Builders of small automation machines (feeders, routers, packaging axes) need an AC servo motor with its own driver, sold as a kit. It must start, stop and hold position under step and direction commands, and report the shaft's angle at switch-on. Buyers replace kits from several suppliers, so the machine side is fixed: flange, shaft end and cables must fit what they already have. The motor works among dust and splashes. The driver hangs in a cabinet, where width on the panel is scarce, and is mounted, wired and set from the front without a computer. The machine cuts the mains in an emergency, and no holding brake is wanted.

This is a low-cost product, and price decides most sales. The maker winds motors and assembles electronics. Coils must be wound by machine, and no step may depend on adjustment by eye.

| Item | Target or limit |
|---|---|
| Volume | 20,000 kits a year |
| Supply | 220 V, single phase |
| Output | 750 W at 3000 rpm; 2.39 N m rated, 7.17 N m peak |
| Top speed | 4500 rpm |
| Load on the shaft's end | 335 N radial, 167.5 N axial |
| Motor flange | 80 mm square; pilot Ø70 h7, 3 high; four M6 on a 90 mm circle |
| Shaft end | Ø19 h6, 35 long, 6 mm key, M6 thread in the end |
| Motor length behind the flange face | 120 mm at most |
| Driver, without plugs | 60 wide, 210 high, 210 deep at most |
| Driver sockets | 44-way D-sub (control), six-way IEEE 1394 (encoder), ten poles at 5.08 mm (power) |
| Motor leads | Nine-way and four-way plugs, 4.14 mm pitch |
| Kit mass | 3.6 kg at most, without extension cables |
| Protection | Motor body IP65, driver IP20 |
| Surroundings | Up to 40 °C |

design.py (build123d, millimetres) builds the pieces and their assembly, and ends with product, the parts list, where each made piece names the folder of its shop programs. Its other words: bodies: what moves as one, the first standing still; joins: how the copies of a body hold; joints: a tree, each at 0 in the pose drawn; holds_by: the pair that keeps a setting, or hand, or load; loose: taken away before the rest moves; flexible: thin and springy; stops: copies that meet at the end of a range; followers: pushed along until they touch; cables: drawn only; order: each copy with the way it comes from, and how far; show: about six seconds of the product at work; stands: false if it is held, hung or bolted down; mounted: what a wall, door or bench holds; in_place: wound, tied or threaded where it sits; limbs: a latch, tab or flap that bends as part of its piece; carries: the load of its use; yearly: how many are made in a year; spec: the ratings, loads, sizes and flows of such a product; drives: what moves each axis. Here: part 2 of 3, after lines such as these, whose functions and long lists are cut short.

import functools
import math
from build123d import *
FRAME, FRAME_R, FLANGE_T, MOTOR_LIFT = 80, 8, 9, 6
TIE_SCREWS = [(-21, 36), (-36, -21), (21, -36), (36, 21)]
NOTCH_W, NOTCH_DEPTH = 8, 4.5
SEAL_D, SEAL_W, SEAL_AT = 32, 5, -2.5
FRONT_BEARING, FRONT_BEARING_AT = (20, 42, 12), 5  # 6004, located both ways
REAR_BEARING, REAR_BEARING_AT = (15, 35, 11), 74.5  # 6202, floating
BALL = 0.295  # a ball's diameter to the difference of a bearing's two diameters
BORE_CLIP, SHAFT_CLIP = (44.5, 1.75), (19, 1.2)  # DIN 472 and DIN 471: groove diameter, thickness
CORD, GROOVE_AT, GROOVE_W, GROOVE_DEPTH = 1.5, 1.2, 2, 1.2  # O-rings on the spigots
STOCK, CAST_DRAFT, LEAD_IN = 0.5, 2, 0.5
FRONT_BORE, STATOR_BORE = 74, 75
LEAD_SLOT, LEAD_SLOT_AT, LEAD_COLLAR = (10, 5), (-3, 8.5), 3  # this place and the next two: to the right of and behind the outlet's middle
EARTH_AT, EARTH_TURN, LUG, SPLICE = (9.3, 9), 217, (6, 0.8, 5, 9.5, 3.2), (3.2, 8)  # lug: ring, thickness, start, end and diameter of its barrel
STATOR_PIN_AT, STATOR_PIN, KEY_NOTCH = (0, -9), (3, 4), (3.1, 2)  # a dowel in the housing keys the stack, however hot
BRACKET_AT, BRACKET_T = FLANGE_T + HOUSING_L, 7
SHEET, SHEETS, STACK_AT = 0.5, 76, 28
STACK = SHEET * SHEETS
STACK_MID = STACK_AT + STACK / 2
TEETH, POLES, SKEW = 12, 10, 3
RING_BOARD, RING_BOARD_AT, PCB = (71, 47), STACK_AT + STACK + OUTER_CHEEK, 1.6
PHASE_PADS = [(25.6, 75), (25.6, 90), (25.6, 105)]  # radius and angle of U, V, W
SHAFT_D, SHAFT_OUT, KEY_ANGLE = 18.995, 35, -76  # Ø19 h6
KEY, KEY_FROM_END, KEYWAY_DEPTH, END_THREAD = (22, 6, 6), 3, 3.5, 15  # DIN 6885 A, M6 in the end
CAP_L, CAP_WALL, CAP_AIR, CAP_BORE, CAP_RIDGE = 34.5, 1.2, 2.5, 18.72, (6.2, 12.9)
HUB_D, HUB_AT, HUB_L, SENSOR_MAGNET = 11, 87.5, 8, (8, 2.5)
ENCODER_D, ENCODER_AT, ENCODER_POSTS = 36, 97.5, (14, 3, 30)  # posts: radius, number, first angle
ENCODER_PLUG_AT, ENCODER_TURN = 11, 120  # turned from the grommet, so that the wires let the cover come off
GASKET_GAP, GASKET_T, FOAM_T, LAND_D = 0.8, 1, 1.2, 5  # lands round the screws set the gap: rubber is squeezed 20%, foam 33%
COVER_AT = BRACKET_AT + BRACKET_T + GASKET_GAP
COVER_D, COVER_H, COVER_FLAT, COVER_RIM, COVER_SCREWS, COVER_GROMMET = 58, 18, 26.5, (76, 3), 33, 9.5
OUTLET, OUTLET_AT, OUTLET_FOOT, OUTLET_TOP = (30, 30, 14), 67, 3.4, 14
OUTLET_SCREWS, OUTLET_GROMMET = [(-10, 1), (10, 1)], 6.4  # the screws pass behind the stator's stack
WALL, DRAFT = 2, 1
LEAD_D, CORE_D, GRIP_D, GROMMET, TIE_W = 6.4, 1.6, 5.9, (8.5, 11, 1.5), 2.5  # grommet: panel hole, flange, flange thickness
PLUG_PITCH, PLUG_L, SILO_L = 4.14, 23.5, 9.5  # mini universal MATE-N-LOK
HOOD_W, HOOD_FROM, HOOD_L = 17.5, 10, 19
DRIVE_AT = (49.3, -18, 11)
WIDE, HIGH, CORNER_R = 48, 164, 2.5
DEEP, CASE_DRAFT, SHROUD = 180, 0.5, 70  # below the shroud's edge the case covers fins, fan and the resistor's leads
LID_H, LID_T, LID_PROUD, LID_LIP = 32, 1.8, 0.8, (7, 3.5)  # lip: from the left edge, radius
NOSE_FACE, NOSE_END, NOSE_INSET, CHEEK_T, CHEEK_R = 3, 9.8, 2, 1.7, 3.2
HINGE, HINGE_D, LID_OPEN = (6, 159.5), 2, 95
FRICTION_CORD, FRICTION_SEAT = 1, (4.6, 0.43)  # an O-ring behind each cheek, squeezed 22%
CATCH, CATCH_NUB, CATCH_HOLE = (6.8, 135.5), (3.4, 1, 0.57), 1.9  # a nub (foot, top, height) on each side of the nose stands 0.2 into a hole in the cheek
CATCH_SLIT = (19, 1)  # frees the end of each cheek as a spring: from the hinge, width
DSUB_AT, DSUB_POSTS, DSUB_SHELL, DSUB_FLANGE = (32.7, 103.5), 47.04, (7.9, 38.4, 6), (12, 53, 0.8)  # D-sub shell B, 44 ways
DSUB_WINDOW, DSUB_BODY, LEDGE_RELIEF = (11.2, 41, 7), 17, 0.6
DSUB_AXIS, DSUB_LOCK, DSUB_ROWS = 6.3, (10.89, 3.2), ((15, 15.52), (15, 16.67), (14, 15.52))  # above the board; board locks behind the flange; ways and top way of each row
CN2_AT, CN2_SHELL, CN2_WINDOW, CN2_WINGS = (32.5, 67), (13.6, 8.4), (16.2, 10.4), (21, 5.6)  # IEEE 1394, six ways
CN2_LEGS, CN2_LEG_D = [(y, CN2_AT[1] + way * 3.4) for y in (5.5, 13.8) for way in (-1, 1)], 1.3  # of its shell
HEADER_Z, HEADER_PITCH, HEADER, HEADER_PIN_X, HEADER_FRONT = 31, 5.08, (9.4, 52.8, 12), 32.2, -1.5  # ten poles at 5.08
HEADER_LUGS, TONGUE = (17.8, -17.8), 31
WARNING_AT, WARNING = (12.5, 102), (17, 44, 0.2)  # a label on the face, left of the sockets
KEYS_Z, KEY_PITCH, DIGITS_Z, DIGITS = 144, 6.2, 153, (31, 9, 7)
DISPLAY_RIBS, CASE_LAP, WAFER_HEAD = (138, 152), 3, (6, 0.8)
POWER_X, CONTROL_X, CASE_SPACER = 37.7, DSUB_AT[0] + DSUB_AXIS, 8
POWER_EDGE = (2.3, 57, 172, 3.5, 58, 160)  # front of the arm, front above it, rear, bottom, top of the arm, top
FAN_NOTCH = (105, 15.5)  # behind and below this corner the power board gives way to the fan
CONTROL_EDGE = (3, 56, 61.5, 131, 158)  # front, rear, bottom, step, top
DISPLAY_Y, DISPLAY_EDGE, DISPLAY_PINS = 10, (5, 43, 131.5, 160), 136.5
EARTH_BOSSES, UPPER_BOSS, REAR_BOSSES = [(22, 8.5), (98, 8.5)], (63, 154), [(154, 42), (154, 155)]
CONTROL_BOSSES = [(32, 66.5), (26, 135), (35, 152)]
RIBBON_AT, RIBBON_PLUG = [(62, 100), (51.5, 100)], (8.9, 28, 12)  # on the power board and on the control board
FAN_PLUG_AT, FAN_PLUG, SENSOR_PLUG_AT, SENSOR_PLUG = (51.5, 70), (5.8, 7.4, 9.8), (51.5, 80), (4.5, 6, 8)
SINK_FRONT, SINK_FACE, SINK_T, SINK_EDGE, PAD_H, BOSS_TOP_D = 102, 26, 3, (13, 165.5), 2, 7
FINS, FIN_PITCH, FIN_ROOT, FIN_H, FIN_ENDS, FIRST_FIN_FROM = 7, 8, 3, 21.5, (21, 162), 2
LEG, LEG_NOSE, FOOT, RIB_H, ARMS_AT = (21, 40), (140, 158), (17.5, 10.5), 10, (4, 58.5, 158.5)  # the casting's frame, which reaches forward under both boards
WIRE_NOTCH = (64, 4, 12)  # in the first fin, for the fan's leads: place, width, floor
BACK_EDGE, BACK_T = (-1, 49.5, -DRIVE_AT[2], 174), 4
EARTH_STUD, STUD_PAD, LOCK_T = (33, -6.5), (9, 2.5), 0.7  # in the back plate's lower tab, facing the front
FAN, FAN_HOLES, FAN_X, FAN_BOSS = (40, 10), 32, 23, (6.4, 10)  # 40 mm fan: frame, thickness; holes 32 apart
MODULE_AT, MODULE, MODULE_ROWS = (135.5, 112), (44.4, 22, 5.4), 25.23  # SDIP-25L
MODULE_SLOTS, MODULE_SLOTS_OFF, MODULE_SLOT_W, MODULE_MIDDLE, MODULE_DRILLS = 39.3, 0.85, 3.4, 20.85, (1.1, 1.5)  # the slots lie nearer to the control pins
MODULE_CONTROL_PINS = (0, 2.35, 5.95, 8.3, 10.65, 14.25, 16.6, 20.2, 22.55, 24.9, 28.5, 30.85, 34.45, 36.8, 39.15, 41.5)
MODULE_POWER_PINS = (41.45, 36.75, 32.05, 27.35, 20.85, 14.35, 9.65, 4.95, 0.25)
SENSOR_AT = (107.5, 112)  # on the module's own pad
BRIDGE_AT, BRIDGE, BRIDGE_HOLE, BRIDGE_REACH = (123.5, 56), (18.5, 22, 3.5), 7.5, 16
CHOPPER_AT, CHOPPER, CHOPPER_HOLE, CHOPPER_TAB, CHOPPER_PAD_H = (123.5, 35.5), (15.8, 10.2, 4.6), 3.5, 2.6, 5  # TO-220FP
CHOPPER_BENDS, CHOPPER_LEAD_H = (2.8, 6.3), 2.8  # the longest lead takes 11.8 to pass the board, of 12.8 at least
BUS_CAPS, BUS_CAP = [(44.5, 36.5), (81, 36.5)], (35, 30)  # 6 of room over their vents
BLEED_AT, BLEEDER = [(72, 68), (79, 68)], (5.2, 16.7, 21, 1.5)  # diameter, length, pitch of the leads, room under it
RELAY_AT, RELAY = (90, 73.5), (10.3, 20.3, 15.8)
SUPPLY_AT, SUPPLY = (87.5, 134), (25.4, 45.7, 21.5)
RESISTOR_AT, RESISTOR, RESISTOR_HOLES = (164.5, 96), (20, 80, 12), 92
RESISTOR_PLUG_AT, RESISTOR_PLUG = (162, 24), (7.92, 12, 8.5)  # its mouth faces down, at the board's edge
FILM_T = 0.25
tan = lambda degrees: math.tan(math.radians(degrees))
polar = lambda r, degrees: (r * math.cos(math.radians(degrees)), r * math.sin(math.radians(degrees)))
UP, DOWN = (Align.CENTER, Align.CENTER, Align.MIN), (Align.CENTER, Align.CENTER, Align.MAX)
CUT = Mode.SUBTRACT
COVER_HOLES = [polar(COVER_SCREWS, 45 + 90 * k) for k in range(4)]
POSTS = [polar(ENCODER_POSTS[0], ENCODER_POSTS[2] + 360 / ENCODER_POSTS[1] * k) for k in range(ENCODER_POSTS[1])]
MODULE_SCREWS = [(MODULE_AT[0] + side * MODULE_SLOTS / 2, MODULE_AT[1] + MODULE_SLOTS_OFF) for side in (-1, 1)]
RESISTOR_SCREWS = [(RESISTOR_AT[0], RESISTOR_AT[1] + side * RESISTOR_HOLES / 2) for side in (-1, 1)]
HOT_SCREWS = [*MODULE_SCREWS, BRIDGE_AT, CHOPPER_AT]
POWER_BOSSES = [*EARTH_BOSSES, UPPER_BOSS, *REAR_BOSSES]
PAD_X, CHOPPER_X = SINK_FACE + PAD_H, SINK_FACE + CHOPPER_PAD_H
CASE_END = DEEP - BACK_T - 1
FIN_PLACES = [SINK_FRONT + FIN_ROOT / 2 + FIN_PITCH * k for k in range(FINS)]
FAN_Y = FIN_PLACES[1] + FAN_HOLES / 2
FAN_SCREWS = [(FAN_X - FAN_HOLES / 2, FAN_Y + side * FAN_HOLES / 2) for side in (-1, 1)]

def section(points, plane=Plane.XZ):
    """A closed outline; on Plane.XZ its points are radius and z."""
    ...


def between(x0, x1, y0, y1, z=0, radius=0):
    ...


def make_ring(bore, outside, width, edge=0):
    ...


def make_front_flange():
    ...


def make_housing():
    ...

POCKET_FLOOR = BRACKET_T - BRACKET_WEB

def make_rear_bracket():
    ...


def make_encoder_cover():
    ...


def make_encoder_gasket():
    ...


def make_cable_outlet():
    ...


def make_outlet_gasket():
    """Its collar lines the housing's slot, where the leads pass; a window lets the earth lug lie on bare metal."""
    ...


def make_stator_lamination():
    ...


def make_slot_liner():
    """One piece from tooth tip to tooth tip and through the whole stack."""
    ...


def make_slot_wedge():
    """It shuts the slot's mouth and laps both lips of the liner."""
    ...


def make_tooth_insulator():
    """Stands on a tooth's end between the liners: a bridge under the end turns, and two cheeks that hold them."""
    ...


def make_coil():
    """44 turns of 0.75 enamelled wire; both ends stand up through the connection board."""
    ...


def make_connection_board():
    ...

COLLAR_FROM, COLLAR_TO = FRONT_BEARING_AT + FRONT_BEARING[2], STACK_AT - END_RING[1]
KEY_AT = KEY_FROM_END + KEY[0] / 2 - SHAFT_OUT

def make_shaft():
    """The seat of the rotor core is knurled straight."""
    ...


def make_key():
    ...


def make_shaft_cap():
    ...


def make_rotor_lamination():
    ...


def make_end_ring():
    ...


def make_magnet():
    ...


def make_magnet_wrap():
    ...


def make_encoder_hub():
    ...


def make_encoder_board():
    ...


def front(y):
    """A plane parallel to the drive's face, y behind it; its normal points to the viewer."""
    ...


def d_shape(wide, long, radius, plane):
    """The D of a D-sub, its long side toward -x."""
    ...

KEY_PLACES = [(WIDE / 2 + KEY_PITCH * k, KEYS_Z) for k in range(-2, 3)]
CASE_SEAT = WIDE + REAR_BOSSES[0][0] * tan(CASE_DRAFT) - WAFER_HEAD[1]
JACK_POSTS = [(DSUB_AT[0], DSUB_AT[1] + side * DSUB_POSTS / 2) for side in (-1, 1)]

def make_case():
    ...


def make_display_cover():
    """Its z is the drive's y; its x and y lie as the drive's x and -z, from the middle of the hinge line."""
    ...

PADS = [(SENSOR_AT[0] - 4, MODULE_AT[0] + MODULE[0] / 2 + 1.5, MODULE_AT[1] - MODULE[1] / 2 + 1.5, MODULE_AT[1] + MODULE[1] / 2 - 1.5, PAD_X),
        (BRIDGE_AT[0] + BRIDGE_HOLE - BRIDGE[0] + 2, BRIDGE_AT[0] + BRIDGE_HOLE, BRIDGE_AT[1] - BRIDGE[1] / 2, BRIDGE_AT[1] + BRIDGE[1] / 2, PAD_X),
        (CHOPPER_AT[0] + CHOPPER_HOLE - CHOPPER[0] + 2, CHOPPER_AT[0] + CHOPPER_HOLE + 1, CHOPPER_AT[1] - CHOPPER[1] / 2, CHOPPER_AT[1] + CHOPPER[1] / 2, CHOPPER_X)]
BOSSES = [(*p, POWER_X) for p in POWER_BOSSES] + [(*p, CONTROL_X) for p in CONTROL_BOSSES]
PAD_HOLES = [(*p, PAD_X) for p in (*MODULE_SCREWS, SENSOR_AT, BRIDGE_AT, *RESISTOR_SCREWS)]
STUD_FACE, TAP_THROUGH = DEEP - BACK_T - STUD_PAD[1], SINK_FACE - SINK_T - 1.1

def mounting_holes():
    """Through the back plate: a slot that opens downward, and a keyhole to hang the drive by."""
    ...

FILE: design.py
@functools.cache
def sink_casting():
    """Its z is the drive's x. The dies part at the inner face of the base; a slide forms the back plate."""
    root, wall, holes = SINK_FACE - SINK_T, DEEP - BACK_T, mounting_holes()
    left, right, bottom, top = BACK_EDGE
    joint = FIN_PLACES[0]
    plates = [(SINK_FRONT - 0.2, wall + 1, *SINK_EDGE), (SINK_FRONT - 0.2, SINK_FRONT + FIN_ROOT + 0.2, FIRST_FIN_FROM - 0.2, SINK_EDGE[0] + 1),
              (*LEG, ARMS_AT[1] + 1, ARMS_AT[2] + 1), (DISPLAY_Y + PCB, LEG[0] + 1, *LEG_NOSE), (FOOT[0] + 1, joint, ARMS_AT[0] + 1, FOOT[1])]
    ribs = [(start, joint, y, y + SINK_T) for start, y in zip((FOOT[0], LEG[0], LEG[0]), ARMS_AT)] + [(LEG[0], LEG[0] + SINK_T, ARMS_AT[1], ARMS_AT[2] + SINK_T)]
    with BuildPart() as casting:
        extrude(between(*plates[0], SINK_FACE), -SINK_T, taper=CAST_DRAFT)
        for x in FIN_PLACES[1:]:
            extrude(between(x - FIN_ROOT / 2, x + FIN_ROOT / 2, *FIN_ENDS, root, 1.3), -FIN_H, taper=CAST_DRAFT)
        fillet(casting.edges().filter_by(lambda e: abs(e.center().Z - root) < 0.01 and joint + 3 < e.center().X < wall - 5 and SINK_EDGE[0] + 1 < e.center().Y < HIGH - 1), 0.8)
        for plate in plates[1:]:
            extrude(between(*plate, SINK_FACE), -SINK_T, taper=CAST_DRAFT)
        extrude(between(SINK_FRONT, SINK_FRONT + FIN_ROOT, FIRST_FIN_FROM, HIGH, root, 1.3), -FIN_H, taper=CAST_DRAFT)
        extrude(between(SINK_FRONT - 1, SINK_FRONT + FIN_ROOT + 1, WIRE_NOTCH[0] - WIRE_NOTCH[1] / 2, WIRE_NOTCH[0] + WIRE_NOTCH[1] / 2, WIRE_NOTCH[2]), -FIN_H, taper=-CAST_DRAFT, mode=CUT)
        for rib in ribs:
            extrude(between(*rib, SINK_FACE), -RIB_H, taper=CAST_DRAFT)
        for x, y in FAN_SCREWS:  # two fins thicken at their lower ends, for the fan's screws
            reach = SINK_FACE - x + FAN_BOSS[0] / 2
            extrude(between(y - FAN_BOSS[0] / 2 - 0.6, y + FAN_BOSS[0] / 2 + 0.6, SINK_EDGE[0] - 1.2, SINK_EDGE[0] + FAN_BOSS[1], SINK_FACE, 1), -reach, taper=CAST_DRAFT)
        extrude(section([(DEEP, left), (DEEP, right), (wall, right), (wall - 0.9, SINK_FACE), (wall, left)], Plane.XZ.offset(-bottom)), top - bottom, dir=(0, 1, 0))
        extrude(between(STUD_FACE, wall + 1, EARTH_STUD[1] - STUD_PAD[0] / 2, EARTH_STUD[1] + STUD_PAD[0] / 2, SINK_FACE), EARTH_STUD[0] + STUD_PAD[0] / 2 - SINK_FACE)
        add(holes, mode=CUT)
        for *edges, height in PADS:
            extrude(between(*edges, SINK_FACE, 2), height + STOCK - SINK_FACE, taper=5)
        for x, y, height in BOSSES:
            with Locations((x, y, SINK_FACE)):
                Cone(BOSS_TOP_D / 2 + 0.6, BOSS_TOP_D / 2, height + STOCK - SINK_FACE, align=UP)
                if x < SINK_FRONT:  # on the frame, each has a foot
                    Cone(BOSS_TOP_D / 2 + 1.4, BOSS_TOP_D / 2 + 1.5, SINK_T, align=DOWN)
        with Locations(*[(x, y, SINK_FACE) for x, y in RESISTOR_SCREWS]):
            Cone(BOSS_TOP_D / 2 + 0.3, BOSS_TOP_D / 2, PAD_H + STOCK, align=UP)
    return casting.part


def make_heat_sink():
    with BuildPart() as sink:
        add(sink_casting())
        for *edges, height in PADS:
            extrude(between(*edges, height), 1, mode=CUT)
        with Locations(*BOSSES, *[(x, y, PAD_X) for x, y in RESISTOR_SCREWS]):
            Cylinder(4.5, 1, align=UP, mode=CUT)
        with Locations(*BOSSES):
            Cylinder(3 / 2, 8, align=DOWN, mode=CUT)
            Cylinder(2.5 / 2, 9.5, align=DOWN, mode=CUT)
        with Locations(*[(x, y, TAP_THROUGH) for x, y, _ in PAD_HOLES], (*CHOPPER_AT, TAP_THROUGH)):
            Cylinder(3 / 2, CHOPPER_X - TAP_THROUGH, align=UP, mode=CUT)
        with Locations(*[Plane.XZ * Pos(y, x, -SINK_EDGE[0]) for x, y in FAN_SCREWS]):
            Box(FAN_BOSS[0] + 2, 2 * SINK_FACE, 2, align=UP, mode=CUT)
            Cylinder(3 / 2, 7, align=DOWN, mode=CUT)
            Cylinder(2.5 / 2, 8.2, align=DOWN, mode=CUT)
        with Locations(Plane.YZ * Pos(*EARTH_STUD[::-1], STUD_FACE)):
            Cylinder(4 / 2, DEEP - STUD_FACE, align=UP, mode=CUT)
    return sink.part


FILM_EDGE = (SINK_FRONT + 1, CASE_END - 1, 18, 148)
FILM_WINDOWS = [(PADS[2][0] - 0.5, PADS[1][1] + 0.5, PADS[2][2] - 0.5, PADS[1][3] + 0.5), (REAR_BOSSES[0][0] - 5, RESISTOR_AT[0] + 5, REAR_BOSSES[0][1] - 5, RESISTOR_SCREWS[0][1] + 5)]
FILM_NOTCHES = [(FILM_EDGE[0] - 5, PADS[0][1] + 0.5, PADS[0][2] - 0.5, PADS[0][3] + 0.5), (RESISTOR_AT[0] - 5, RESISTOR_AT[0] + 5, RESISTOR_SCREWS[1][1] - 5, FILM_EDGE[3] + 5)]


def make_insulating_sheet():
    cuts = [between(*edges, radius=1) for edges in FILM_WINDOWS + FILM_NOTCHES]
    with BuildPart() as film:
        with BuildSketch():
            add(between(*FILM_EDGE))
            add(cuts, mode=CUT)
        extrude(amount=FILM_T)
    return film.part


moved = lambda places, by: [(x + by[0], y + by[1]) for x, y in places]
BRIDGE_PINS = [(-BRIDGE_REACH, 5.08 * (1.5 - k)) for k in range(4)]
CHOPPER_PINS = [(CHOPPER_HOLE - CHOPPER[0] - CHOPPER_BENDS[k % 2], 2.54 * (1 - k)) for k in range(3)]
MODULE_PINS = [[(MODULE_MIDDLE - x, side * MODULE_ROWS / 2) for x in pins] for pins, side in ((MODULE_CONTROL_PINS, 1), (MODULE_POWER_PINS, -1))]
BRIDGE_HOLES = moved(BRIDGE_PINS, BRIDGE_AT)
CAP_PINS = [(x + way * 5, y) for x, y in BUS_CAPS for way in (-1, 1)]
RESISTOR_PINS = moved([(way * RESISTOR_PLUG[0] / 2, 4) for way in (1, -1)], RESISTOR_PLUG_AT)
SUPPLY_PINS = moved([(-1.5, 19.25), (9.25, 19.25), (9.25, -19.25), (1.25, -19.25)], SUPPLY_AT)
DSUB_LOCKS = [(WALL + DSUB_FLANGE[2] + DSUB_LOCK[0], DSUB_AT[1] + side * DSUB_POSTS / 2) for side in (-1, 1)]
RIBBON_PINS = [(2.54 * (column - 0.5), 2.54 * (row - 3.5)) for row in range(8) for column in (0, 1)]
RIBBON_NETS = "CHOP DG IU+ IU- IV+ IV- +5V DG PWMU PWMV PWMW ENABLE RELAY FAULT BUS+ BUS-"
DISPLAY_NETS, DISPLAY_ROWS = "+5V DG CLK DIO +5V DG", ((1.4, 4), (3.9, 6.5))  # each row's distance from the control board and from the display board


def make_power_board():
    arm, step, rear, bottom, shoulder, top = POWER_EDGE
    low, high = HEADER_Z - TONGUE / 2, HEADER_Z + TONGUE / 2
    drills = [(CAP_PINS, 2), (RESISTOR_PINS, 1.7), (SUPPLY_PINS, 1.5), (BRIDGE_HOLES, 1.4), *[(moved(row, MODULE_AT), d) for row, d in zip(MODULE_PINS, MODULE_DRILLS)]]
    with BuildPart() as board:
        with BuildSketch() as outline:
            Polygon((arm, bottom), (FAN_NOTCH[0], bottom), FAN_NOTCH, (rear, FAN_NOTCH[1]), (rear, top), (step, top), (step, shoulder), (arm, shoulder), (arm, high), (0, high), (0, low), (arm, low), align=None)
            fillet(outline.vertices(), 1)
            with Locations(*POWER_BOSSES):
                Circle(3.2 / 2, mode=CUT)
            with Locations(*HOT_SCREWS):  # the driver reaches the power parts' screws through these
                Circle(6.5 / 2, mode=CUT)
            for places, d in drills:
                with Locations(*places):
                    Circle(d / 2, mode=CUT)
        extrude(amount=PCB)
    return board.part


def make_control_board():
    nose, rear, bottom, step, top = CONTROL_EDGE
    with BuildPart() as board:
        with BuildSketch() as outline:
            Polygon((nose, bottom), (rear, bottom), (rear, top), (DISPLAY_Y + PCB, top), (DISPLAY_Y + PCB, step - 1), (nose, step - 1), align=None)
            fillet(outline.vertices(), 1)
            for places, d in ((CONTROL_BOSSES, 3.2), (DSUB_LOCKS, DSUB_LOCK[1]), (CN2_LEGS, CN2_LEG_D)):
                with Locations(*places):
                    Circle(d / 2, mode=CUT)
        extrude(amount=PCB)
    return board.part


def make_display_board():
    with BuildPart() as board:
        extrude(between(*DISPLAY_EDGE, radius=1), PCB)
    return board.part


# ---------------------------------------------------------------- bought parts
def make_cap_screw(d, length):
    head, key = {3: (5.5, 2.5), 4: (7, 3)}[d]
    with BuildPart() as screw:
        revolve(section([(0, -length), (0.38 * d, -length), (d / 2, 0.12 * d - length), (d / 2, 0), (head / 2, 0), (head / 2, 0.9 * d), (0.45 * head, d), (0, d)]), Axis.Z)
        with BuildSketch(Plane.XY.offset(d)):
            RegularPolygon(key / 2, 6, major_radius=False)
        extrude(amount=-0.55 * d, mode=CUT)
    return screw.part


def make_pan_screw(d, length):
    head, high = {2.5: (5, 2.1), 3: (5.6, 2.4), 4: (8, 3.1)}[d]
    with BuildPart() as screw:
        revolve(section([(0, -length), (0.38 * d, -length), (d / 2, 0.12 * d - length), (d / 2, 0), (head / 2, 0), (head / 2, 0.45 * high), (0.43 * head, 0.78 * high), (0.29 * head, high), (0, high)]), Axis.Z)
        with Locations((0, 0, high)):
            Box(d, 0.22 * d, 1.2 * high, mode=CUT)
            Box(0.22 * d, d, 1.2 * high, mode=CUT)
    return screw.part


def make_locked_screw(d, length):
    """A pan head screw with a captive lock washer, whose underside is at z = 0."""
    plain = make_pan_screw(d, length)
    with BuildPart() as screw:
        Cylinder(d, LOCK_T, align=UP)
        with Locations((0, 0, LOCK_T)):
            add(plain)
    return screw.part


def make_wafer_screw(d, length):
    with BuildPart() as screw:
        Cylinder(d / 2, length, align=DOWN)
        Cylinder(WAFER_HEAD[0] / 2, WAFER_HEAD[1], align=UP)
        with Locations((0, 0, WAFER_HEAD[1])):
            Box(0.8 * d, 0.2 * d, 2, mode=CUT)
            Box(0.2 * d, 0.8 * d, 2, mode=CUT)
    return screw.part


def make_spacer(length, stud=0, d=3, flats=5.5):
    with BuildPart() as spacer:
        with BuildSketch():
            RegularPolygon(flats / 2, 6, major_radius=False)
        extrude(amount=length)
        with Locations((0, 0, length)):
            Cylinder(d / 2, length - 1.5 * bool(stud), align=DOWN, mode=CUT)
        if stud:
            Cylinder(d / 2, stud, align=DOWN)
    return spacer.part


def make_outer_ring(bore, outside, width):
    """The outer ring of a ball bearing with its two seals."""
    pitch, ball = (bore + outside) / 4, BALL * (outside - bore) / 2
    with BuildPart() as ring:
        add(make_ring(2 * pitch - 1.2 * ball + 0.6, outside, width, 0.6))
        Cylinder(pitch + 0.6 * ball, 0.4, align=UP, mode=CUT)
        with Locations((0, 0, width)):
            Cylinder(pitch + 0.6 * ball, 0.4, align=DOWN, mode=CUT)
        with Locations((0, 0, width / 2)):
            Cylinder(pitch + 0.6 * ball, width - 2.6, mode=CUT)
            Torus(pitch, ball + 0.02, mode=CUT)
    return ring.part


def make_inner_ring(bore, outside, width):
    """The inner ring of a ball bearing with its eight balls."""
    pitch, ball = (bore + outside) / 4, BALL * (outside - bore) / 2
    r, land = bore / 2, pitch - 0.6 * ball
    with BuildPart() as ring:
        revolve(section([(r + 0.6, 0), (land, 0), (land, width), (r + 0.6, width), (r, width - 0.6), (r, 0.6)]), Axis.Z)
        with Locations((0, 0, width / 2)), PolarLocations(pitch, 8):
            Sphere(ball)
    return ring.part


def make_circlip(groove, thick, inside):
    """DIN 472 for a bore, DIN 471 for a shaft: the back is broadest opposite the gap."""
    back, lug, gap = (4.4, 6.2, 9) if inside else (2.6, 4, 1.2)
    way = -1 if inside else 1
    with BuildPart() as clip:
        with BuildSketch():
            Circle(groove / 2)
            with Locations((way * -0.22 * back, 0)):
                Circle(groove / 2 + way * 0.78 * back, mode=CUT if inside else Mode.ADD)
            ears = [polar(groove / 2 + way * lug / 2, side * math.degrees((gap + lug) / groove)) for side in (-1, 1)]
            with Locations(*ears):
                Circle(lug / 2 - 0.2)
                Circle(1, mode=CUT)
            if not inside:
                Circle(groove / 2, mode=CUT)
            Rectangle(groove, gap, align=(Align.MIN, Align.CENTER), mode=CUT)
        extrude(amount=thick)
    return clip.part


def make_wave_washer():
    """Three waves, drawn 0.2 higher than its gap."""
    thick, high = 0.4, BRACKET_AT + POCKET_FLOOR - REAR_BEARING_AT - REAR_BEARING[2] + 0.2
    wave = lambda r: Edge.make_spline([Vector(*polar(r, a), (high - thick) * (1 + math.cos(math.radians(3 * a))) / 2) for a in range(0, 360, 10)], periodic=True)
    with BuildPart() as washer:
        add(Solid.extrude(Face.make_surface_from_curves(wave(14), wave(REAR_BEARING[1] / 2 - 0.3)), (0, 0, thick)))
    return washer.part


def make_o_ring(bore, cord=CORD):
    with BuildPart() as ring:
        Torus((bore + cord) / 2, cord / 2)
    return ring.part


def make_shaft_seal():
    r, lip = SEAL_D / 2 + 0.04, SHAFT_D / 2
    with BuildPart() as seal:
        revolve(section([(lip + 0.8, 0), (r - 0.6, 0), (r, 0.6), (r, SEAL_W), (r - 1.6, SEAL_W), (r - 1.6, 1.5), (lip + 2.2, 1.5), (lip + 2.2, 4.4), (lip + 0.7, 4.4), (lip, 3.5), (lip, 3.1), (lip + 0.9, 1.6), (lip + 0.1, 0.4)]), Axis.Z)
    return seal.part


def make_grommet():
    hole, flange, thick = (GROMMET[0] / 2, GROMMET[1] / 2, GROMMET[2])
    with BuildPart() as grommet:
        half = [(GRIP_D / 2, WALL / 2 + thick), (flange - 0.8, WALL / 2 + thick), (flange, WALL / 2 + 0.6), (flange, WALL / 2), (hole, WALL / 2)]
        revolve(section(half + [(r, -z) for r, z in half[::-1]]), Axis.Z)
    return grommet.part


def make_cable_tie():
    """Pulled into the jacket behind a grommet, where it takes the pull on the cable."""
    with BuildPart() as tie:
        with BuildSketch():
            Circle(GRIP_D / 2 + 1.1)
            Rectangle(GRIP_D / 2 + 3.5, 4.5, align=(Align.MIN, Align.CENTER))
            Circle(GRIP_D / 2, mode=CUT)
        extrude(amount=TIE_W)
    return tie.part


def make_lug():
    ring, thick, start, end, barrel = LUG
    with BuildPart() as lug:
        with BuildSketch():
            Circle(ring / 2)
            Rectangle(start + 1, 3, align=(Align.MIN, Align.CENTER))
            Circle(3.2 / 2, mode=CUT)
        extrude(amount=thick)
        with Locations(Plane.YZ * Pos(0, barrel / 2, start)):
            Cylinder(barrel / 2, end - start, align=UP)
    return lug.part


def plug_ways(rows):
    return [((i - (rows - 1) / 2) * PLUG_PITCH, (j - (rows - 1) / 2) * PLUG_PITCH) for j in range(rows) for i in range(rows)]


def make_plug(rows):
    """The mating face is at z = 0 and the wires enter at -z; the latch lies toward -y."""
    wide = rows * PLUG_PITCH + 1.4
    with BuildPart() as plug:
        with Locations((0, 0, -SILO_L)):
            Box(wide, wide, PLUG_L - SILO_L, align=DOWN)
        with BuildSketch():
            with Locations(*plug_ways(rows)):
                RectangleRounded(PLUG_PITCH - 0.5, PLUG_PITCH - 0.5, 0.6)
        extrude(amount=-SILO_L)
        with Locations(*plug_ways(rows)):
            Cylinder(1.05, PLUG_L, align=DOWN, mode=CUT)
        edge = -wide / 2
        latch = [(edge, -14), (edge, -11.5), (edge - 1.6, -11.5), (edge - 1.6, -4.5), (edge - 0.6, -4.5), (edge - 1.6, -2), (edge - 3.2, -2), (edge - 3.2, -14), (edge - 4.2, -20), (edge - 2.8, -20), (edge - 1.8, -14)]
        extrude(section(latch, Plane.YZ), 2.5, both=True)
    return plug.part


def make_plug_hood():
    wide = 3 * PLUG_PITCH + 1.4
    with BuildPart() as hood:
        rows = [(-HOOD_FROM, HOOD_W), (-PLUG_L - 1, HOOD_W), (-HOOD_FROM - HOOD_L, LEAD_D + 3)]
        loft([between(-w / 2, w / 2, -w / 2, w / 2, z, 0.8) for z, w in rows], ruled=True)
        Box(0.94 * wide, 0.94 * wide, PLUG_L, align=DOWN, mode=CUT)  # it is stretched over the plug
        with Locations((0, -wide / 2)):
            Box(5.4, 10, 21, align=DOWN, mode=CUT)
        Cylinder(LEAD_D / 2, 2 * PLUG_L, align=DOWN, mode=CUT)
    return hood.part


def make_block(wide, long, high, align=UP, edge=0.4):
    """A potted or moulded unit that stands on a board."""
    with BuildPart() as block:
        Box(wide, long, high, align=align)
        chamfer(block.edges().filter_by(Axis.Z), edge)
    return block.part


def make_wire_plug(ways, pitch, long, high, align=UP):
    """A side-entry header with its plug in it; the wires leave toward +y."""
    with BuildPart() as plug:
        Box((ways - 1) * pitch + 4, long, high, align=align)
        with Locations(*[Plane.XZ * Pos((k - (ways - 1) / 2) * pitch, high / 2 * (1 if align == UP else -1), -long / 2) for k in range(ways)]):
            Cylinder(min(0.35 * pitch, 1.2), 2, mode=CUT)
    return plug.part


def make_dsub_shell():
    """Flange on z = 0, mouth toward +z."""
    wide, long, high = DSUB_SHELL
    with BuildPart() as shell:
        with BuildSketch():
            RectangleRounded(*DSUB_FLANGE[:2], 1)
            with GridLocations(0, DSUB_POSTS, 1, 2):
                Circle(3.1 / 2, mode=CUT)
        extrude(amount=-DSUB_FLANGE[2])
        extrude(d_shape(wide, long, 2.5, Plane.XY), high)
        extrude(d_shape(wide - 1.2, long - 1.2, 1.9, Plane.XY.offset(-1)), high + 1, mode=CUT)
    return shell.part


def make_dsub_insert():
    """The standard socket: its board lies on the D's short side, and two board locks, which the shell is riveted to, pass through it."""
    wide, long, high = DSUB_SHELL
    with BuildPart() as insert:
        extrude(between(-DSUB_FLANGE[0] / 2, DSUB_AXIS, 0.5 - DSUB_FLANGE[1] / 2, DSUB_FLANGE[1] / 2 - 0.5, -DSUB_FLANGE[2]), -DSUB_BODY)
        with Locations((0, 0, -DSUB_FLANGE[2])), GridLocations(0, DSUB_POSTS, 1, 2):
            Cylinder(2.85 / 2, 6, align=DOWN, mode=CUT)
        with Locations(*[Plane.YZ * Pos(z - DSUB_AT[1], WALL - y, DSUB_AXIS) for y, z in DSUB_LOCKS]):
            Cylinder(DSUB_LOCK[1] / 2 - 0.05, 2 * PCB, align=UP)
        extrude(d_shape(wide - 1.2, long - 1.2, 1.9, Plane.XY.offset(-1)), high + 0.8)
        with Locations(*[(1.98 * (row - 1), first - 2.29 * k, high) for row, (ways, first) in enumerate(DSUB_ROWS) for k in range(ways)]):
            Cylinder(0.5, 4, align=DOWN, mode=CUT)
    return insert.part


def six_way(inset, z):
    w, h = CN2_SHELL[0] / 2 - inset, CN2_SHELL[1] / 2 - inset
    return section([(0.6 - w, -h), (w - 3.2, -h), (w, -1.1), (w, 1.1), (w - 3.2, h), (0.6 - w, h), (-w, h - 0.6), (-w, 0.6 - h)], Plane.XY.offset(z))


def make_encoder_socket():
    """The drive's face is at z = 0; behind the wall it stands on the control board, and the four legs of its shell pass through."""
    with BuildPart() as socket:
        with Locations((0, 0, -0.8)):
            Box(CN2_WINDOW[0] - 0.5, CN2_WINDOW[1] - 0.5, 2, align=DOWN)
            Box(CN2_WINGS[0] - 0.5, CN2_WINGS[1] - 0.5, 2, align=DOWN)
        extrude(between(-CN2_SHELL[0] / 2 - 0.6, CONTROL_X - CN2_AT[0], 0.25 - CN2_WINDOW[1] / 2, CN2_WINDOW[1] / 2 - 0.25, -2.8), -12)
        with Locations(*[Plane.YZ * Pos(z - CN2_AT[1], -y, CONTROL_X - CN2_AT[0]) for y, z in CN2_LEGS]):
            Cylinder(CN2_LEG_D / 2 - 0.1, PCB + 1, align=UP)
        extrude(six_way(0, -2.2), 3, mode=CUT)
        extrude(six_way(1.3, -9), 8, mode=CUT)
        with Locations((-0.4, 0, -9)):
            Box(7, 1.6, 8.5, align=UP)
    return socket.part


def make_encoder_socket_shell():
    with BuildPart() as shell:
        extrude(six_way(0, -2.2), 3)
        extrude(six_way(0.9, -2.2), 3, mode=CUT)
    return shell.part


HEADER_WAYS = [HEADER_PITCH * (4.5 - k) for k in range(10)]  # L, N, B1, B3, B2, U, V, W, PE, PE from the top


def make_power_header():
    """Mouth at z = 0; the side at x = 0 stands on the power board."""
    wide, long, deep = HEADER
    with BuildPart() as header:
        extrude(between(-wide, 0, -long / 2, long / 2), -deep)
        with Locations(*[(-wide - 0.6, y) for y in HEADER_LUGS]):
            Box(1.6, 3.8, 4, align=DOWN)
        with BuildSketch():
            add(between(0.9 - wide, -2.4, 0.9 - long / 2, long / 2 - 0.9))
            with Locations(*[(-3, y) for y in HEADER_WAYS]):
                Circle(2.1)
        extrude(amount=-8, mode=CUT)
    return header.part


def make_header_pin():
    return make_ring(0, 1.1, 6, 0.25)


def legs(places, wide, height, rise):
    """Formed legs from a power part, on its pad at z = 0, up to the board, where their shoulders stop."""
    with BuildPart() as bent:
        for (x, y), (to_x, to_y) in places:
            size = (0.5, wide) if y == to_y else (wide, 0.5)
            extrude(between(min(x, to_x) - size[0] / 2, max(x, to_x) + size[0] / 2, min(y, to_y) - size[1] / 2, max(y, to_y) + size[1] / 2, height - 0.25), 0.5)
            with Locations((x, y, height)):
                Box(*size, rise - height, align=UP)
    return bent.part


def make_power_module():
    rise = POWER_X - PAD_X
    rows = [legs([((x, y), (x, 0.8 * y)) for x, y in row], drill + 0.3, MODULE[2] / 2, rise) for row, drill in zip(MODULE_PINS, MODULE_DRILLS)]
    with BuildPart() as module:
        with BuildSketch():
            Rectangle(*MODULE[:2])
            with Locations(*[(side * (MODULE_SLOTS / 2 + 2), MODULE_SLOTS_OFF) for side in (-1, 1)]):
                SlotCenterToCenter(4, MODULE_SLOT_W, mode=CUT)
        extrude(amount=MODULE[2])
        add(rows)
        for row, drill in zip(MODULE_PINS, MODULE_DRILLS):
            with Locations(*[(x, y, rise) for x, y in row]):
                Box(drill - 0.4, 0.5, PCB + 0.5, align=UP)
    return module.part


def make_tab_part(size, hole_from_end, pins, lead_height, pad, tab=None):
    bent = legs([((x, y), (-6, y)) for x, y in pins], 1.6, lead_height, POWER_X - pad)
    with BuildPart() as part:
        extrude(between(hole_from_end - size[0], hole_from_end, -size[1] / 2, size[1] / 2), size[2])
        if tab:
            extrude(between(-hole_from_end, hole_from_end, -size[1], size[1], tab), size[2], mode=CUT)
        Cylinder(3.3 / 2, 20, mode=CUT)
        add(bent)
    return part.part


def make_fan():
    """It blows toward +z."""
    frame, thick = FAN
    with BuildPart() as fan:
        with BuildSketch():
            RectangleRounded(frame, frame, 3)
            Circle(frame / 2 - 1, mode=CUT)
            with GridLocations(FAN_HOLES, FAN_HOLES, 2, 2):
                Circle(3.4 / 2, mode=CUT)
        extrude(amount=thick)
        with Locations((0, 0, thick)):
            Cylinder(frame / 4, thick - 0.8, align=DOWN)
            Box(frame - 1, 1.6, 1.2, align=DOWN)
            Box(1.6, frame - 1, 1.2, align=DOWN)
        with Locations((0, 0, thick / 2 - 0.5)), PolarLocations(frame / 3, 7):
            Box(frame / 4 - 1, thick - 1, 0.7, rotation=(40, 0, 0))
    return fan.part


def make_brake_resistor():
    with BuildPart() as resistor:
        Box(*RESISTOR, align=DOWN)
        chamfer(resistor.edges().filter_by(Axis.Y).group_by(Axis.Z)[0], 1.5)
        Box(RESISTOR[0], RESISTOR_HOLES + 8, 1.5, align=DOWN)
        with GridLocations(0, RESISTOR_HOLES, 1, 2):
            Cylinder(3.4 / 2, 4, mode=CUT)
    return resistor.part


def make_bleed_resistor():
    """It lies clear of the board on its bent leads."""
    d, long, pitch, room = BLEEDER
    axis = -room - d / 2
    with BuildPart() as resistor:
        with Locations((0, 0, axis)):
            Cylinder(d / 2, long, rotation=(90, 0, 0))
            Box(0.8, pitch + 0.8, 0.8)
        with Locations((0, -pitch / 2, 0), (0, pitch / 2, 0)):
            Box(0.8, 0.8, 0.4 - axis, align=DOWN)
            Cone(0.6, 1.2, 0.8, align=DOWN)  # the solder round each lead
    return resistor.part


def make_key_switch():
    with BuildPart() as switch:
        Box(4.5, 4.5, 3.4, align=UP)
        Cylinder(3 / 2, DISPLAY_Y - NOSE_FACE + 1.2, align=UP)
    return switch.part


def make_display_header():
    """Two rows of three pins, bent square: one half stands on each board."""
    with BuildPart() as header:
        Box(5.4, 7.6, 2.5, align=(Align.MIN, Align.CENTER, Align.MAX))
        with Locations(*[(0, 2.54 * k) for k in (-1, 0, 1)]):
            for reach, deep in DISPLAY_ROWS:
                with Locations((reach, 0, 0)):
                    Box(0.64, 0.64, deep + 0.32, align=DOWN)
                with Locations((0, 0, -deep)):
                    Box(reach, 0.64, 0.64, align=(Align.MIN, Align.CENTER, Align.CENTER))
    return header.part


# ---------------------------------------------------------------- places
MOTOR_BASE = Pos(0, 0, MOTOR_LIFT)
MOTOR = MOTOR_BASE * Plane(origin=(0, 0, FRAME / 2), x_dir=(-1, 0, 0), z_dir=(0, 1, 0)).location
ROTOR = MOTOR * Rot(0, 0, KEY_ANGLE)
DRIVE = Pos(*DRIVE_AT)
SIDE = DRIVE * Plane.YZ.location
LID = DRIVE * Pos(WIDE / 2, *HINGE) * Rot(-90, 0, 0)
FLIP = Rot(180, 0, 0)
motor = lambda z, x=0, y=0: MOTOR * Pos(x, y, z)
rotor = lambda z, angle=0: ROTOR * Pos(0, 0, z) * Rot(0, 0, angle)
side = lambda place, x: SIDE * Pos(*place, x)
face = lambda place, y: DRIVE * front(y).location * Pos(*place)
OUTLET_PLACE = MOTOR_BASE * Pos(0, OUTLET_AT, FRAME)
EARTH_PLACE = OUTLET_PLACE * Pos(*EARTH_AT) * Rot(0, 0, EARTH_TURN)
LEAD_Z = GASKET_GAP + OUTLET_GROMMET
SPLICES = [OUTLET_PLACE * Pos(x, -SPLICE[1] / 2, LEAD_Z + z) * Rot(-90, 0, 0) for x, z in ((-2.3, -0.5), (0, 2.8), (2.3, -0.5))]
SENSOR_PLACE = side(SENSOR_AT, PAD_X) * Rot(0, 0, -90)
ENCODER = motor(ENCODER_AT) * Rot(0, 0, ENCODER_TURN)
ENCODER_PLUG = ENCODER * Pos(0, ENCODER_PLUG_AT, PCB)
POWER_GROMMET = OUTLET_PLACE * Pos(0, WALL / 2 + OUTLET_GROMMET * tan(DRAFT) - OUTLET[1] / 2, GASKET_GAP + OUTLET_GROMMET) * Rot(-90 - DRAFT, 0, 0)
SIGNAL_GROMMET = motor(COVER_AT + COVER_GROMMET, 0, COVER_FLAT - WALL / 2 - COVER_GROMMET * tan(DRAFT)) * Rot(90 + DRAFT, 0, 0)
FRICTION_AT = NOSE_INSET + FRICTION_SEAT[1] - 0.4 * FRICTION_CORD
SIGNAL_PLUG = MOTOR_BASE * Plane(origin=(2.5, 12, 111), x_dir=(0.92, 0.12, 0.39), z_dir=(0.1, -1, 0.07)).location
POWER_PLUG = MOTOR_BASE * Plane(origin=(27.3, 37, 101), x_dir=(0.6, 0.8, 0), z_dir=(0.8, -0.6, -0.14)).location
FILLED_WAYS = [plug_ways(3)[k] for k in (2, 3, 4, 5, 8)]  # 5 V, ground, two data lines and the shield

if __name__ == "__main__":
    stator_sheet, rotor_sheet, insulator, coil, magnet, end_ring = make_stator_lamination(), make_rotor_lamination(), make_tooth_insulator(), make_coil(), make_magnet(), make_end_ring()
    flange_screw, bracket_screw, cover_screw, outlet_screw = make_cap_screw(4, 12), make_cap_screw(4, 16), make_cap_screw(3, 10), make_cap_screw(3, 8)
    short_screw, power_screw, module_screw = make_locked_screw(3, 6), make_locked_screw(3, 8), make_locked_screw(3, 10)
    encoder_screw, case_screw, cable_tie, friction_ring = make_pan_screw(2.5, 6), make_wafer_screw(3, 5), make_cable_tie(), make_o_ring(HINGE_D, FRICTION_CORD)
    grommet, contact, header_pin, key_switch = make_grommet(), make_ring(1.4, 2.1, 10), make_header_pin(), make_key_switch()
    case_spacer, jack_post, bus_cap, lug, splice = make_spacer(CASE_SPACER, 6), make_spacer(5.5, 5, 2.85, 4.75), make_ring(0, *BUS_CAP, 1), make_lug(), make_ring(CORE_D, *SPLICE, 0.3)
    slot_liner, slot_wedge, fan_screw, ribbon_plug = make_slot_liner(), make_slot_wedge(), make_wafer_screw(3, 16), make_block(*RIBBON_PLUG, DOWN)
    bleed_resistor = make_bleed_resistor()
    assembly = Compound(children=[
        MOTOR * make_front_flange(),  # Front flange-1
        motor(FLANGE_T) * make_housing(),  # Housing-1
        motor(BRACKET_AT) * make_rear_bracket(),  # Rear bracket-1
        *[motor(NOTCH_DEPTH, x, y) * FLIP * flange_screw for x, y in TIE_SCREWS],  # Flange screw
        *[motor(BRACKET_AT + BRACKET_T, x, y) * bracket_screw for x, y in TIE_SCREWS],  # Bracket screw
        motor(FLANGE_T + GROOVE_AT + GROOVE_W / 2) * make_o_ring(FRONT_BORE - 2 * CORD),  # Front O-ring-1
        motor(BRACKET_AT - GROOVE_AT - GROOVE_W / 2) * make_o_ring(STATOR_BORE - 2 * CORD),  # Rear O-ring-1
        motor(SEAL_AT) * make_shaft_seal(),  # Shaft seal-1
        motor(FRONT_BEARING_AT) * make_outer_ring(*FRONT_BEARING),  # Front bearing outer ring-1
        rotor(FRONT_BEARING_AT) * make_inner_ring(*FRONT_BEARING),  # Front bearing inner ring-1
        motor(REAR_BEARING_AT) * make_outer_ring(*REAR_BEARING),  # Rear bearing outer ring-1
        rotor(REAR_BEARING_AT) * make_inner_ring(*REAR_BEARING),  # Rear bearing inner ring-1
        motor(COLLAR_FROM) * make_circlip(*BORE_CLIP, True),  # Bore circlip-1
        rotor(FRONT_BEARING_AT - SHAFT_CLIP[1]) * make_circlip(*SHAFT_CLIP, False),  # Shaft circlip-1
        motor(REAR_BEARING_AT + REAR_BEARING[2] - 0.1) * make_wave_washer(),  # Wave washer-1
        *[motor(STACK_AT + SHEET * k) * stator_sheet for k in range(SHEETS)],  # Stator lamination
        OUTLET_PLACE * Pos(*STATOR_PIN_AT, -STATOR_PIN[1]) * make_ring(0, STATOR_PIN[0] + 0.01, STATOR_PIN[1], 0.2),  # Stator pin-1
        *[motor(STACK_MID) * Rot(0, 0, 360 / TEETH * k) * slot_liner for k in range(TEETH)],  # Slot liner
        *[motor(STACK_MID) * Rot(0, 0, 360 / TEETH * k) * slot_wedge for k in range(TEETH)],  # Slot wedge
        *[MOTOR * Rot(0, 0, 360 / TEETH * k) * Pos(0, 0, STACK_MID) * Rot(turn, 0, 0) * Pos(0, 0, STACK / 2) * insulator for turn in (180, 0) for k in range(TEETH)],  # Tooth insulator
        *[motor(STACK_MID) * Rot(0, 0, 360 / TEETH * k) * coil for k in range(TEETH)],  # Coil
        motor(RING_BOARD_AT) * make_connection_board(),  # Connection board-1
        *[place * splice for place in SPLICES],  # Lead splice
        EARTH_PLACE * lug,  # Earth lug-1
        EARTH_PLACE * Pos(0, 0, LUG[1]) * make_locked_screw(3, 5),  # Earth screw-1
        ROTOR * make_shaft(),  # Shaft-1
        rotor(KEY_AT) * Pos(SHAFT_D / 2 - KEYWAY_DEPTH, 0, 0) * make_key(),  # Key-1
        rotor(-SHAFT_OUT - CAP_AIR) * make_shaft_cap(),  # Shaft cap-1
        *[rotor(z) * end_ring for z in (COLLAR_TO, STACK_AT + STACK)],  # End ring
        *[rotor(STACK_AT + SHEET * k, SKEW * (k >= SHEETS / 2)) * rotor_sheet for k in range(SHEETS)],  # Rotor lamination
        *[rotor(STACK_AT + row * STACK / 2 + 0.05, SKEW * row + 360 / POLES * k) * magnet for row in (0, 1) for k in range(POLES)],  # Magnet
        rotor(STACK_AT) * make_magnet_wrap(),  # Magnet wrap-1
        rotor(HUB_AT) * make_encoder_hub(),  # Encoder hub-1

        rotor(HUB_AT + HUB_L - SENSOR_MAGNET[1]) * make_ring(0, *SENSOR_MAGNET, 0.2),  # Encoder magnet-1
        ENCODER * make_encoder_board(),  # Encoder board-1
        *[motor(ENCODER_AT + PCB, x, y) * encoder_screw for x, y in POSTS],  # Encoder screw
        ENCODER_PLUG * make_wire_plug(5, 1.25, 7, 4.2),  # Encoder board plug-1
        motor(COVER_AT - GASKET_GAP) * make_encoder_gasket(),  # Encoder gasket-1
        motor(COVER_AT) * make_encoder_cover(),  # Encoder cover-1
        *[motor(COVER_AT + COVER_RIM[1], x, y) * cover_screw for x, y in COVER_HOLES],  # Cover screw
        OUTLET_PLACE * make_outlet_gasket(),  # Outlet gasket-1
        OUTLET_PLACE * Pos(0, 0, GASKET_GAP) * make_cable_outlet(),  # Cable outlet-1
        *[OUTLET_PLACE * Pos(x, y, GASKET_GAP + OUTLET_FOOT) * outlet_screw for x, y in OUTLET_SCREWS],  # Outlet screw
        POWER_GROMMET * grommet,  # Grommet-1
        SIGNAL_GROMMET * grommet,  # Grommet-2
        *[place * Pos(0, 0, WALL / 2 + GROMMET[2]) * cable_tie for place in (POWER_GROMMET, SIGNAL_GROMMET)],  # Cable tie
        SIGNAL_PLUG * make_plug(3),  # Encoder plug-1
        SIGNAL_PLUG * make_plug_hood(),  # Plug hood-1
        POWER_PLUG * make_plug(2),  # Power plug-1
        *[SIGNAL_PLUG * Pos(x, y, -12) * contact for x, y in FILLED_WAYS],  # Plug contact
        *[POWER_PLUG * Pos(x, y, -12) * contact for x, y in plug_ways(2)],  # Plug contact
        SIDE * make_heat_sink(),  # Heat sink-1
        DRIVE * make_case(),  # Case-1
        face(WARNING_AT, 0) * make_block(*WARNING),  # Warning label-1
        LID * make_display_cover(),  # Display cover-1
        side(HINGE, 0) * make_ring(0, HINGE_D, WIDE, 0.3),  # Hinge pin-1
        *[side(HINGE, x) * friction_ring for x in (FRICTION_AT, WIDE - FRICTION_AT)],  # Friction ring
        face(EARTH_STUD, STUD_FACE) * make_locked_screw(4, 6),  # Earth terminal-1
        DRIVE * Pos(FAN_X, FAN_Y, SINK_EDGE[0] - FAN[1]) * make_fan(),  # Fan-1
        *[DRIVE * Pos(x, y, SINK_EDGE[0] - FAN[1]) * FLIP * fan_screw for x, y in FAN_SCREWS],  # Fan screw
        SENSOR_PLACE * lug,  # Thermistor-1
        SENSOR_PLACE * Pos(0, 0, LUG[1]) * short_screw,  # Thermistor screw-1
        side((0, 0), SINK_FACE) * make_insulating_sheet(),  # Insulating sheet-1
        side(RESISTOR_AT, SINK_FACE - SINK_T) * make_brake_resistor(),  # Brake resistor-1
        *[side(p, SINK_FACE - SINK_T - 1.5) * FLIP * short_screw for p in RESISTOR_SCREWS],  # Resistor screw
        side((0, 0), POWER_X) * make_power_board(),  # Power board-1
        side(MODULE_AT, PAD_X) * make_power_module(),  # Power module-1
        side(BRIDGE_AT, PAD_X) * make_tab_part(BRIDGE, BRIDGE_HOLE, BRIDGE_PINS, 2.2, PAD_X),  # Rectifier-1
        side(CHOPPER_AT, CHOPPER_X) * make_tab_part(CHOPPER, CHOPPER_HOLE, CHOPPER_PINS, CHOPPER_LEAD_H, CHOPPER_X, CHOPPER_TAB),  # Chopper transistor-1
        *[side(p, PAD_X + MODULE[2]) * module_screw for p in MODULE_SCREWS],  # Module screw
        *[side(p, x) * power_screw for p, x in ((BRIDGE_AT, PAD_X + BRIDGE[2]), (CHOPPER_AT, CHOPPER_X + CHOPPER_TAB))],  # Tab screw
        *[side(p, POWER_X - BUS_CAP[1]) * bus_cap for p in BUS_CAPS],  # Bus capacitor
        *[side(p, POWER_X) * bleed_resistor for p in BLEED_AT],  # Bleed resistor
        side(RELAY_AT, POWER_X) * make_block(*RELAY, DOWN),  # Inrush relay-1
        side(SUPPLY_AT, POWER_X) * make_block(*SUPPLY, DOWN),  # Auxiliary supply-1
        side(RESISTOR_PLUG_AT, POWER_X) * Rot(0, 0, 180) * make_wire_plug(2, *RESISTOR_PLUG, DOWN),  # Resistor plug-1
        face((POWER_X, HEADER_Z), HEADER_FRONT) * make_power_header(),  # Power header-1
        *[face((HEADER_PIN_X, HEADER_Z + z), HEADER_FRONT + 8) * header_pin for z in HEADER_WAYS],  # Header pin
        *[side(p, x) * ribbon_plug for p, x in zip(RIBBON_AT, (POWER_X, CONTROL_X))],  # Ribbon plug
        side(FAN_PLUG_AT, CONTROL_X) * make_block(*FAN_PLUG, DOWN),  # Fan plug-1
        side(SENSOR_PLUG_AT, CONTROL_X) * make_block(*SENSOR_PLUG, DOWN),  # Thermistor plug-1
        *[side((y, z), x + PCB) * power_screw for y, z, x in BOSSES if (y, z) not in REAR_BOSSES],  # Board screw
        *[side(p, POWER_X + PCB) * case_spacer for p in REAR_BOSSES],  # Case spacer
        *[side(p, CASE_SEAT) * case_screw for p in REAR_BOSSES],  # Case screw
        side((0, 0), CONTROL_X) * make_control_board(),  # Control board-1
        face(DSUB_AT, WALL) * make_dsub_shell(),  # Control socket shell-1
        face(DSUB_AT, WALL) * make_dsub_insert(),  # Control socket-1
        *[face(p, WALL) * jack_post for p in JACK_POSTS],  # Jack post
        face(CN2_AT, 0) * make_encoder_socket(),  # Encoder socket-1
        face(CN2_AT, 0) * make_encoder_socket_shell(),  # Encoder socket shell-1
        face((0, 0), DISPLAY_Y + PCB) * make_display_board(),  # Display board-1
        face((CONTROL_X, DISPLAY_PINS), DISPLAY_Y + PCB) * Rot(0, 0, 180) * make_display_header(),  # Display header-1
        face((WIDE / 2, DIGITS_Z), DISPLAY_Y) * make_block(*DIGITS),  # Digit display-1
        *[face(p, DISPLAY_Y) * key_switch for p in KEY_PLACES],  # Key switch
    ])


def copies(name, count, first=1):
    return [f"{name}-{k}" for k in range(first, first + count)]


def made(folder, material, finish):
    return {"folder": folder, "material": material, "finish": finish}


def bought(name, material, finish, grams, **more):
    return {"bought": name, "material": material, "finish": finish, "grams": grams, **more}


def thread(male, start, end, d=3, pitch=0.5):
    return {"male": male, "d": d, "pitch": pitch, "from": start, "to": end}


def locked_screw(d, length, pitch=0.5):
    name = f"pan head screw M{d}x{length} with captive lock washer, DIN 6900"
    return bought(name, "bolt steel 23MnB4", "zinc steel", round(0.006 * d * d * (length + 3.5 * d), 1), threads=[thread(True, [0, 0, 0], [0, 0, LOCK_T - length], d, pitch)])


def at(place, x=0, y=0, z=0):
    return list((place * Pos(x, y, z)).position)


def along(place, x=0, y=0, z=0):
    return list((place * Pos(x, y, z)).position - place.position)


def cable(d, finish, *points):
    return {"d": d, "finish": finish, "through": [["frame", list(p), list(Vector(way).normalized())] for p, way in points]}


def pigtail(plug, *points):
    return cable(LEAD_D, "black rubber", *[(at(MOTOR_BASE, *p), heading) for p, heading in points], (at(plug, z=-PLUG_L), along(plug, z=1)))


def phase_wire(k, finish):
    """A core of the power cable as far as its splice, and from there the stator's own lead through the housing's slot."""
    x, z = ((-1.4, 0), (0, 1.6), (1.4, 0))[k]
    slot = (LEAD_SLOT_AT[0] + 2 * (k - 1), LEAD_SLOT_AT[1] + 0.5)
    return cable(CORE_D, finish, (at(OUTLET_PLACE, x, JACKET_END, LEAD_Z + z), REAR), (at(SPLICES[k]), REAR), (at(SPLICES[k], z=SPLICE[1]), REAR), (at(OUTLET_PLACE, *slot, 1), BELOW),
                 (at(OUTLET_PLACE, *slot, -LEAD_COLLAR), BELOW), (at(motor(RING_BOARD_AT + PCB, *polar(*PHASE_PADS[k]))), (0, -0.3, -1)))


def encoder_wire(k, finish):
    """From the end of the encoder cable's jacket, in a loop over the board to its plug."""
    loop = [(at(motor(ENCODER_AT + z, *polar(r - k, angle))), along(MOTOR, *polar(1, heading))) for r, angle, z, heading in ((15, 120, 5.5, 185), (20, 165, 5.5, 240), (21, 196, 4, 305))]
    return cable(0.9, finish, (at(SIGNAL_GROMMET, k, 0, 3), along(SIGNAL_GROMMET, z=1)), *loop, (at(ENCODER_PLUG, 1.25 * k, 3.5, 2.1), along(ENCODER_PLUG, y=-1)))


def drive_wire(d, finish, *points):
    return cable(d, finish, *[(at(DRIVE, *p), heading) for p, heading in points])


def resistor_lead(way):
    """Inside the case all the way: down the heat sink, round the lower edge of its base and up into the plug."""
    x, y, (plug_y, plug_z) = SINK_FACE - SINK_T - 7, RESISTOR_AT[0] + way * RESISTOR_PLUG[0] / 2, RESISTOR_PLUG_AT
    plug_x, plug_y = POWER_X - RESISTOR_PLUG[2] / 2, plug_y + way * RESISTOR_PLUG[0] / 2
    bend = (plug_x - x) / 2
    return drive_wire(2, "white silicone", ((x, y, RESISTOR_AT[1] - RESISTOR[1] / 2), BELOW), ((x, plug_y, SINK_EDGE[0] + 1), BELOW), ((x + bend, plug_y, SINK_EDGE[0] + 1 - bend), RIGHT),
                      ((plug_x, plug_y, SINK_EDGE[0] + 1), ABOVE), ((plug_x, plug_y, plug_z - RESISTOR_PLUG[1] / 2 + 1), ABOVE))


def fan_lead(way, finish):
    """Up the first channel between the fins, away from all that is live, and forward along the frame."""
    x, y, z = WIRE_NOTCH[2] - 2 + 0.6 * way, FAN_Y - FAN[0] / 2, WIRE_NOTCH[0]
    return drive_wire(1, finish, ((x, y, SINK_EDGE[0] - 8), (0, -0.4, 1)), ((x, y - 1.3, SINK_EDGE[0]), ABOVE), ((x, y - 1.3, FIN_ENDS[0] + 5), ABOVE), ((x, y + 1, z - 5), ABOVE), ((x, y - 4, z), FRONT),
                      ((x, 68, z), FRONT), ((CONTROL_X - FAN_PLUG[2], FAN_PLUG_AT[0], FAN_PLUG_AT[1] - 1.25 * way), RIGHT))


def sensor_lead(way):
    """Along the insulating sheet, then between relay and converter."""
    y, z = SENSOR_AT[0] + 0.55 * way, RELAY_AT[1] + RELAY[1] / 2 + 2.5 - 0.55 * way
    return drive_wire(1, "white PTFE", ((PAD_X + LUG[4] / 2, y, SENSOR_AT[1] - LUG[3]), BELOW), ((SINK_FACE + 1.2, y, z + 7), BELOW), ((SINK_FACE + 1, SINK_FRONT - 2, z), FRONT), ((20, 80, z), FRONT),
                      ((20, 62, SENSOR_PLUG_AT[1] - way), FRONT), ((CONTROL_X - SENSOR_PLUG[2], SENSOR_PLUG_AT[0], SENSOR_PLUG_AT[1] - way), RIGHT))


def ribbon():
    (rear, z), (fore, _) = RIBBON_AT
    return drive_wire(1, "grey plastic", ((POWER_X - RIBBON_PLUG[2], rear, z), LEFT), ((SINK_FACE - RIB_H, (rear + fore) / 2, z), FRONT), ((CONTROL_X - RIBBON_PLUG[2], fore, z), RIGHT))


def cheek(name, way):
    back, x = LID_T - LID_PROUD - HINGE[0], way * (WIDE - CHEEK_T) / 2
    box = [[x - CHEEK_T, CATCH_SLIT[0], back + 0.3], [x + CHEEK_T, LID_H, CHEEK_R + 1]]
    return {"name": name, "of": "Display cover-1", "box": box, "at": at(LID, x, HINGE[1] - CATCH[1], back + 0.3), "axis": along(LID, y=way), "range": [0, 3]}


def put(names, way, travel=40, **more):
    return {"put": [names] if isinstance(names, str) else names, "from": list(way), "travel": travel, **more}


FRONT, REAR, LEFT, RIGHT, ABOVE, BELOW = (0, -1, 0), (0, 1, 0), (-1, 0, 0), (1, 0, 0), (0, 0, 1), (0, 0, -1)
JACKET_END, SIGNAL_Y = -8.8, COVER_AT + COVER_GROMMET
STATOR_SHEETS, ROTOR_SHEETS = copies("Stator lamination", SHEETS), copies("Rotor lamination", SHEETS)
INSULATORS, COILS, MAGNETS, CONTACTS = copies("Tooth insulator", 2 * TEETH), copies("Coil", TEETH), copies("Magnet", 2 * POLES), copies("Plug contact", 9)
LINERS, WEDGES = copies("Slot liner", TEETH), copies("Slot wedge", TEETH)
ON_CONTROL_BOARD = ["Ribbon plug-2", "Fan plug-1", "Thermistor plug-1"]
ON_POWER_BOARD = ["Power module-1", "Rectifier-1", "Chopper transistor-1", "Bus capacitor-1", "Bus capacitor-2", "Bleed resistor-1", "Bleed resistor-2", "Inrush relay-1", "Auxiliary supply-1", "Resistor plug-1", "Ribbon plug-1"]
DSUB_NAME, CN2_NAME, HEADER_NAME = "D-sub HD44 socket, right angle, with board locks", "IEEE 1394 six-way socket, upright, with shell legs", "pluggable terminal header, 10 poles at 5.08, 300 V 16 A"
FRONT_BEARING_NAME, REAR_BEARING_NAME = "deep-groove ball bearing 6004-2RS C3", "deep-groove ball bearing 6202-2RS C3"
BLACK, WHITE = "#141416 plastic", "#f0efe6 plastic"

product = {
    "name": "AC servo kit: 750 W motor, 80 mm flange, with 220 V drive",
    "yearly": 20000,
    "pieces": {
        "Front flange": made("front_flange", "aluminium A380", "aluminium"),
        "Housing": made("housing", "aluminium 6063-T6", "aluminium"),
        "Rear bracket": made("rear_bracket", "aluminium A380", "black paint"),
        "Stator lamination": made("stator_lamination", "electrical steel M400-50A", "steel"),
        "Tooth insulator": made("tooth_insulator", "PA6-GF30 V0", "#d8c98a plastic"),
        "Connection board": made("connection_board", "FR4", "green"),
        "Shaft": made("shaft", "steel C45", "steel"),
        "Shaft cap": {**made("shaft_cap", "LDPE", "#e6e6e6 plastic"), "flexible": True},  # its thin wall stretches 0.2 over the end of the shaft
        "Rotor lamination": made("rotor_lamination", "electrical steel M400-50A", "steel"),
        "End ring": made("end_ring", "stainless steel 304", "stainless steel"),
        "Encoder hub": made("encoder_hub", "brass C360", "brass"),
        "Encoder board": made("encoder_board", "FR4", "green"),
        "Encoder gasket": made("encoder_gasket", "foam", "black rubber"),  # closed-cell EPDM
        "Encoder cover": made("encoder_cover", "PA6-GF30 V0", BLACK),
        "Outlet gasket": made("outlet_gasket", "rubber NBR", "black rubber"),
        "Cable outlet": made("cable_outlet", "PA6-GF30 V0", BLACK),
        "Heat sink": made("heat_sink", "aluminium A380", "aluminium"),
        "Case": made("case", "PC-ABS V0", "#5f6b79 plastic"),
        "Display cover": made("display_cover", "PC V0", "#0c0e11 plastic"),  # smoked: the red digits shine through
        "Insulating sheet": made("insulating_sheet", "PC V0", BLACK),
        "Power board": made("power_board", "FR4", "black"),
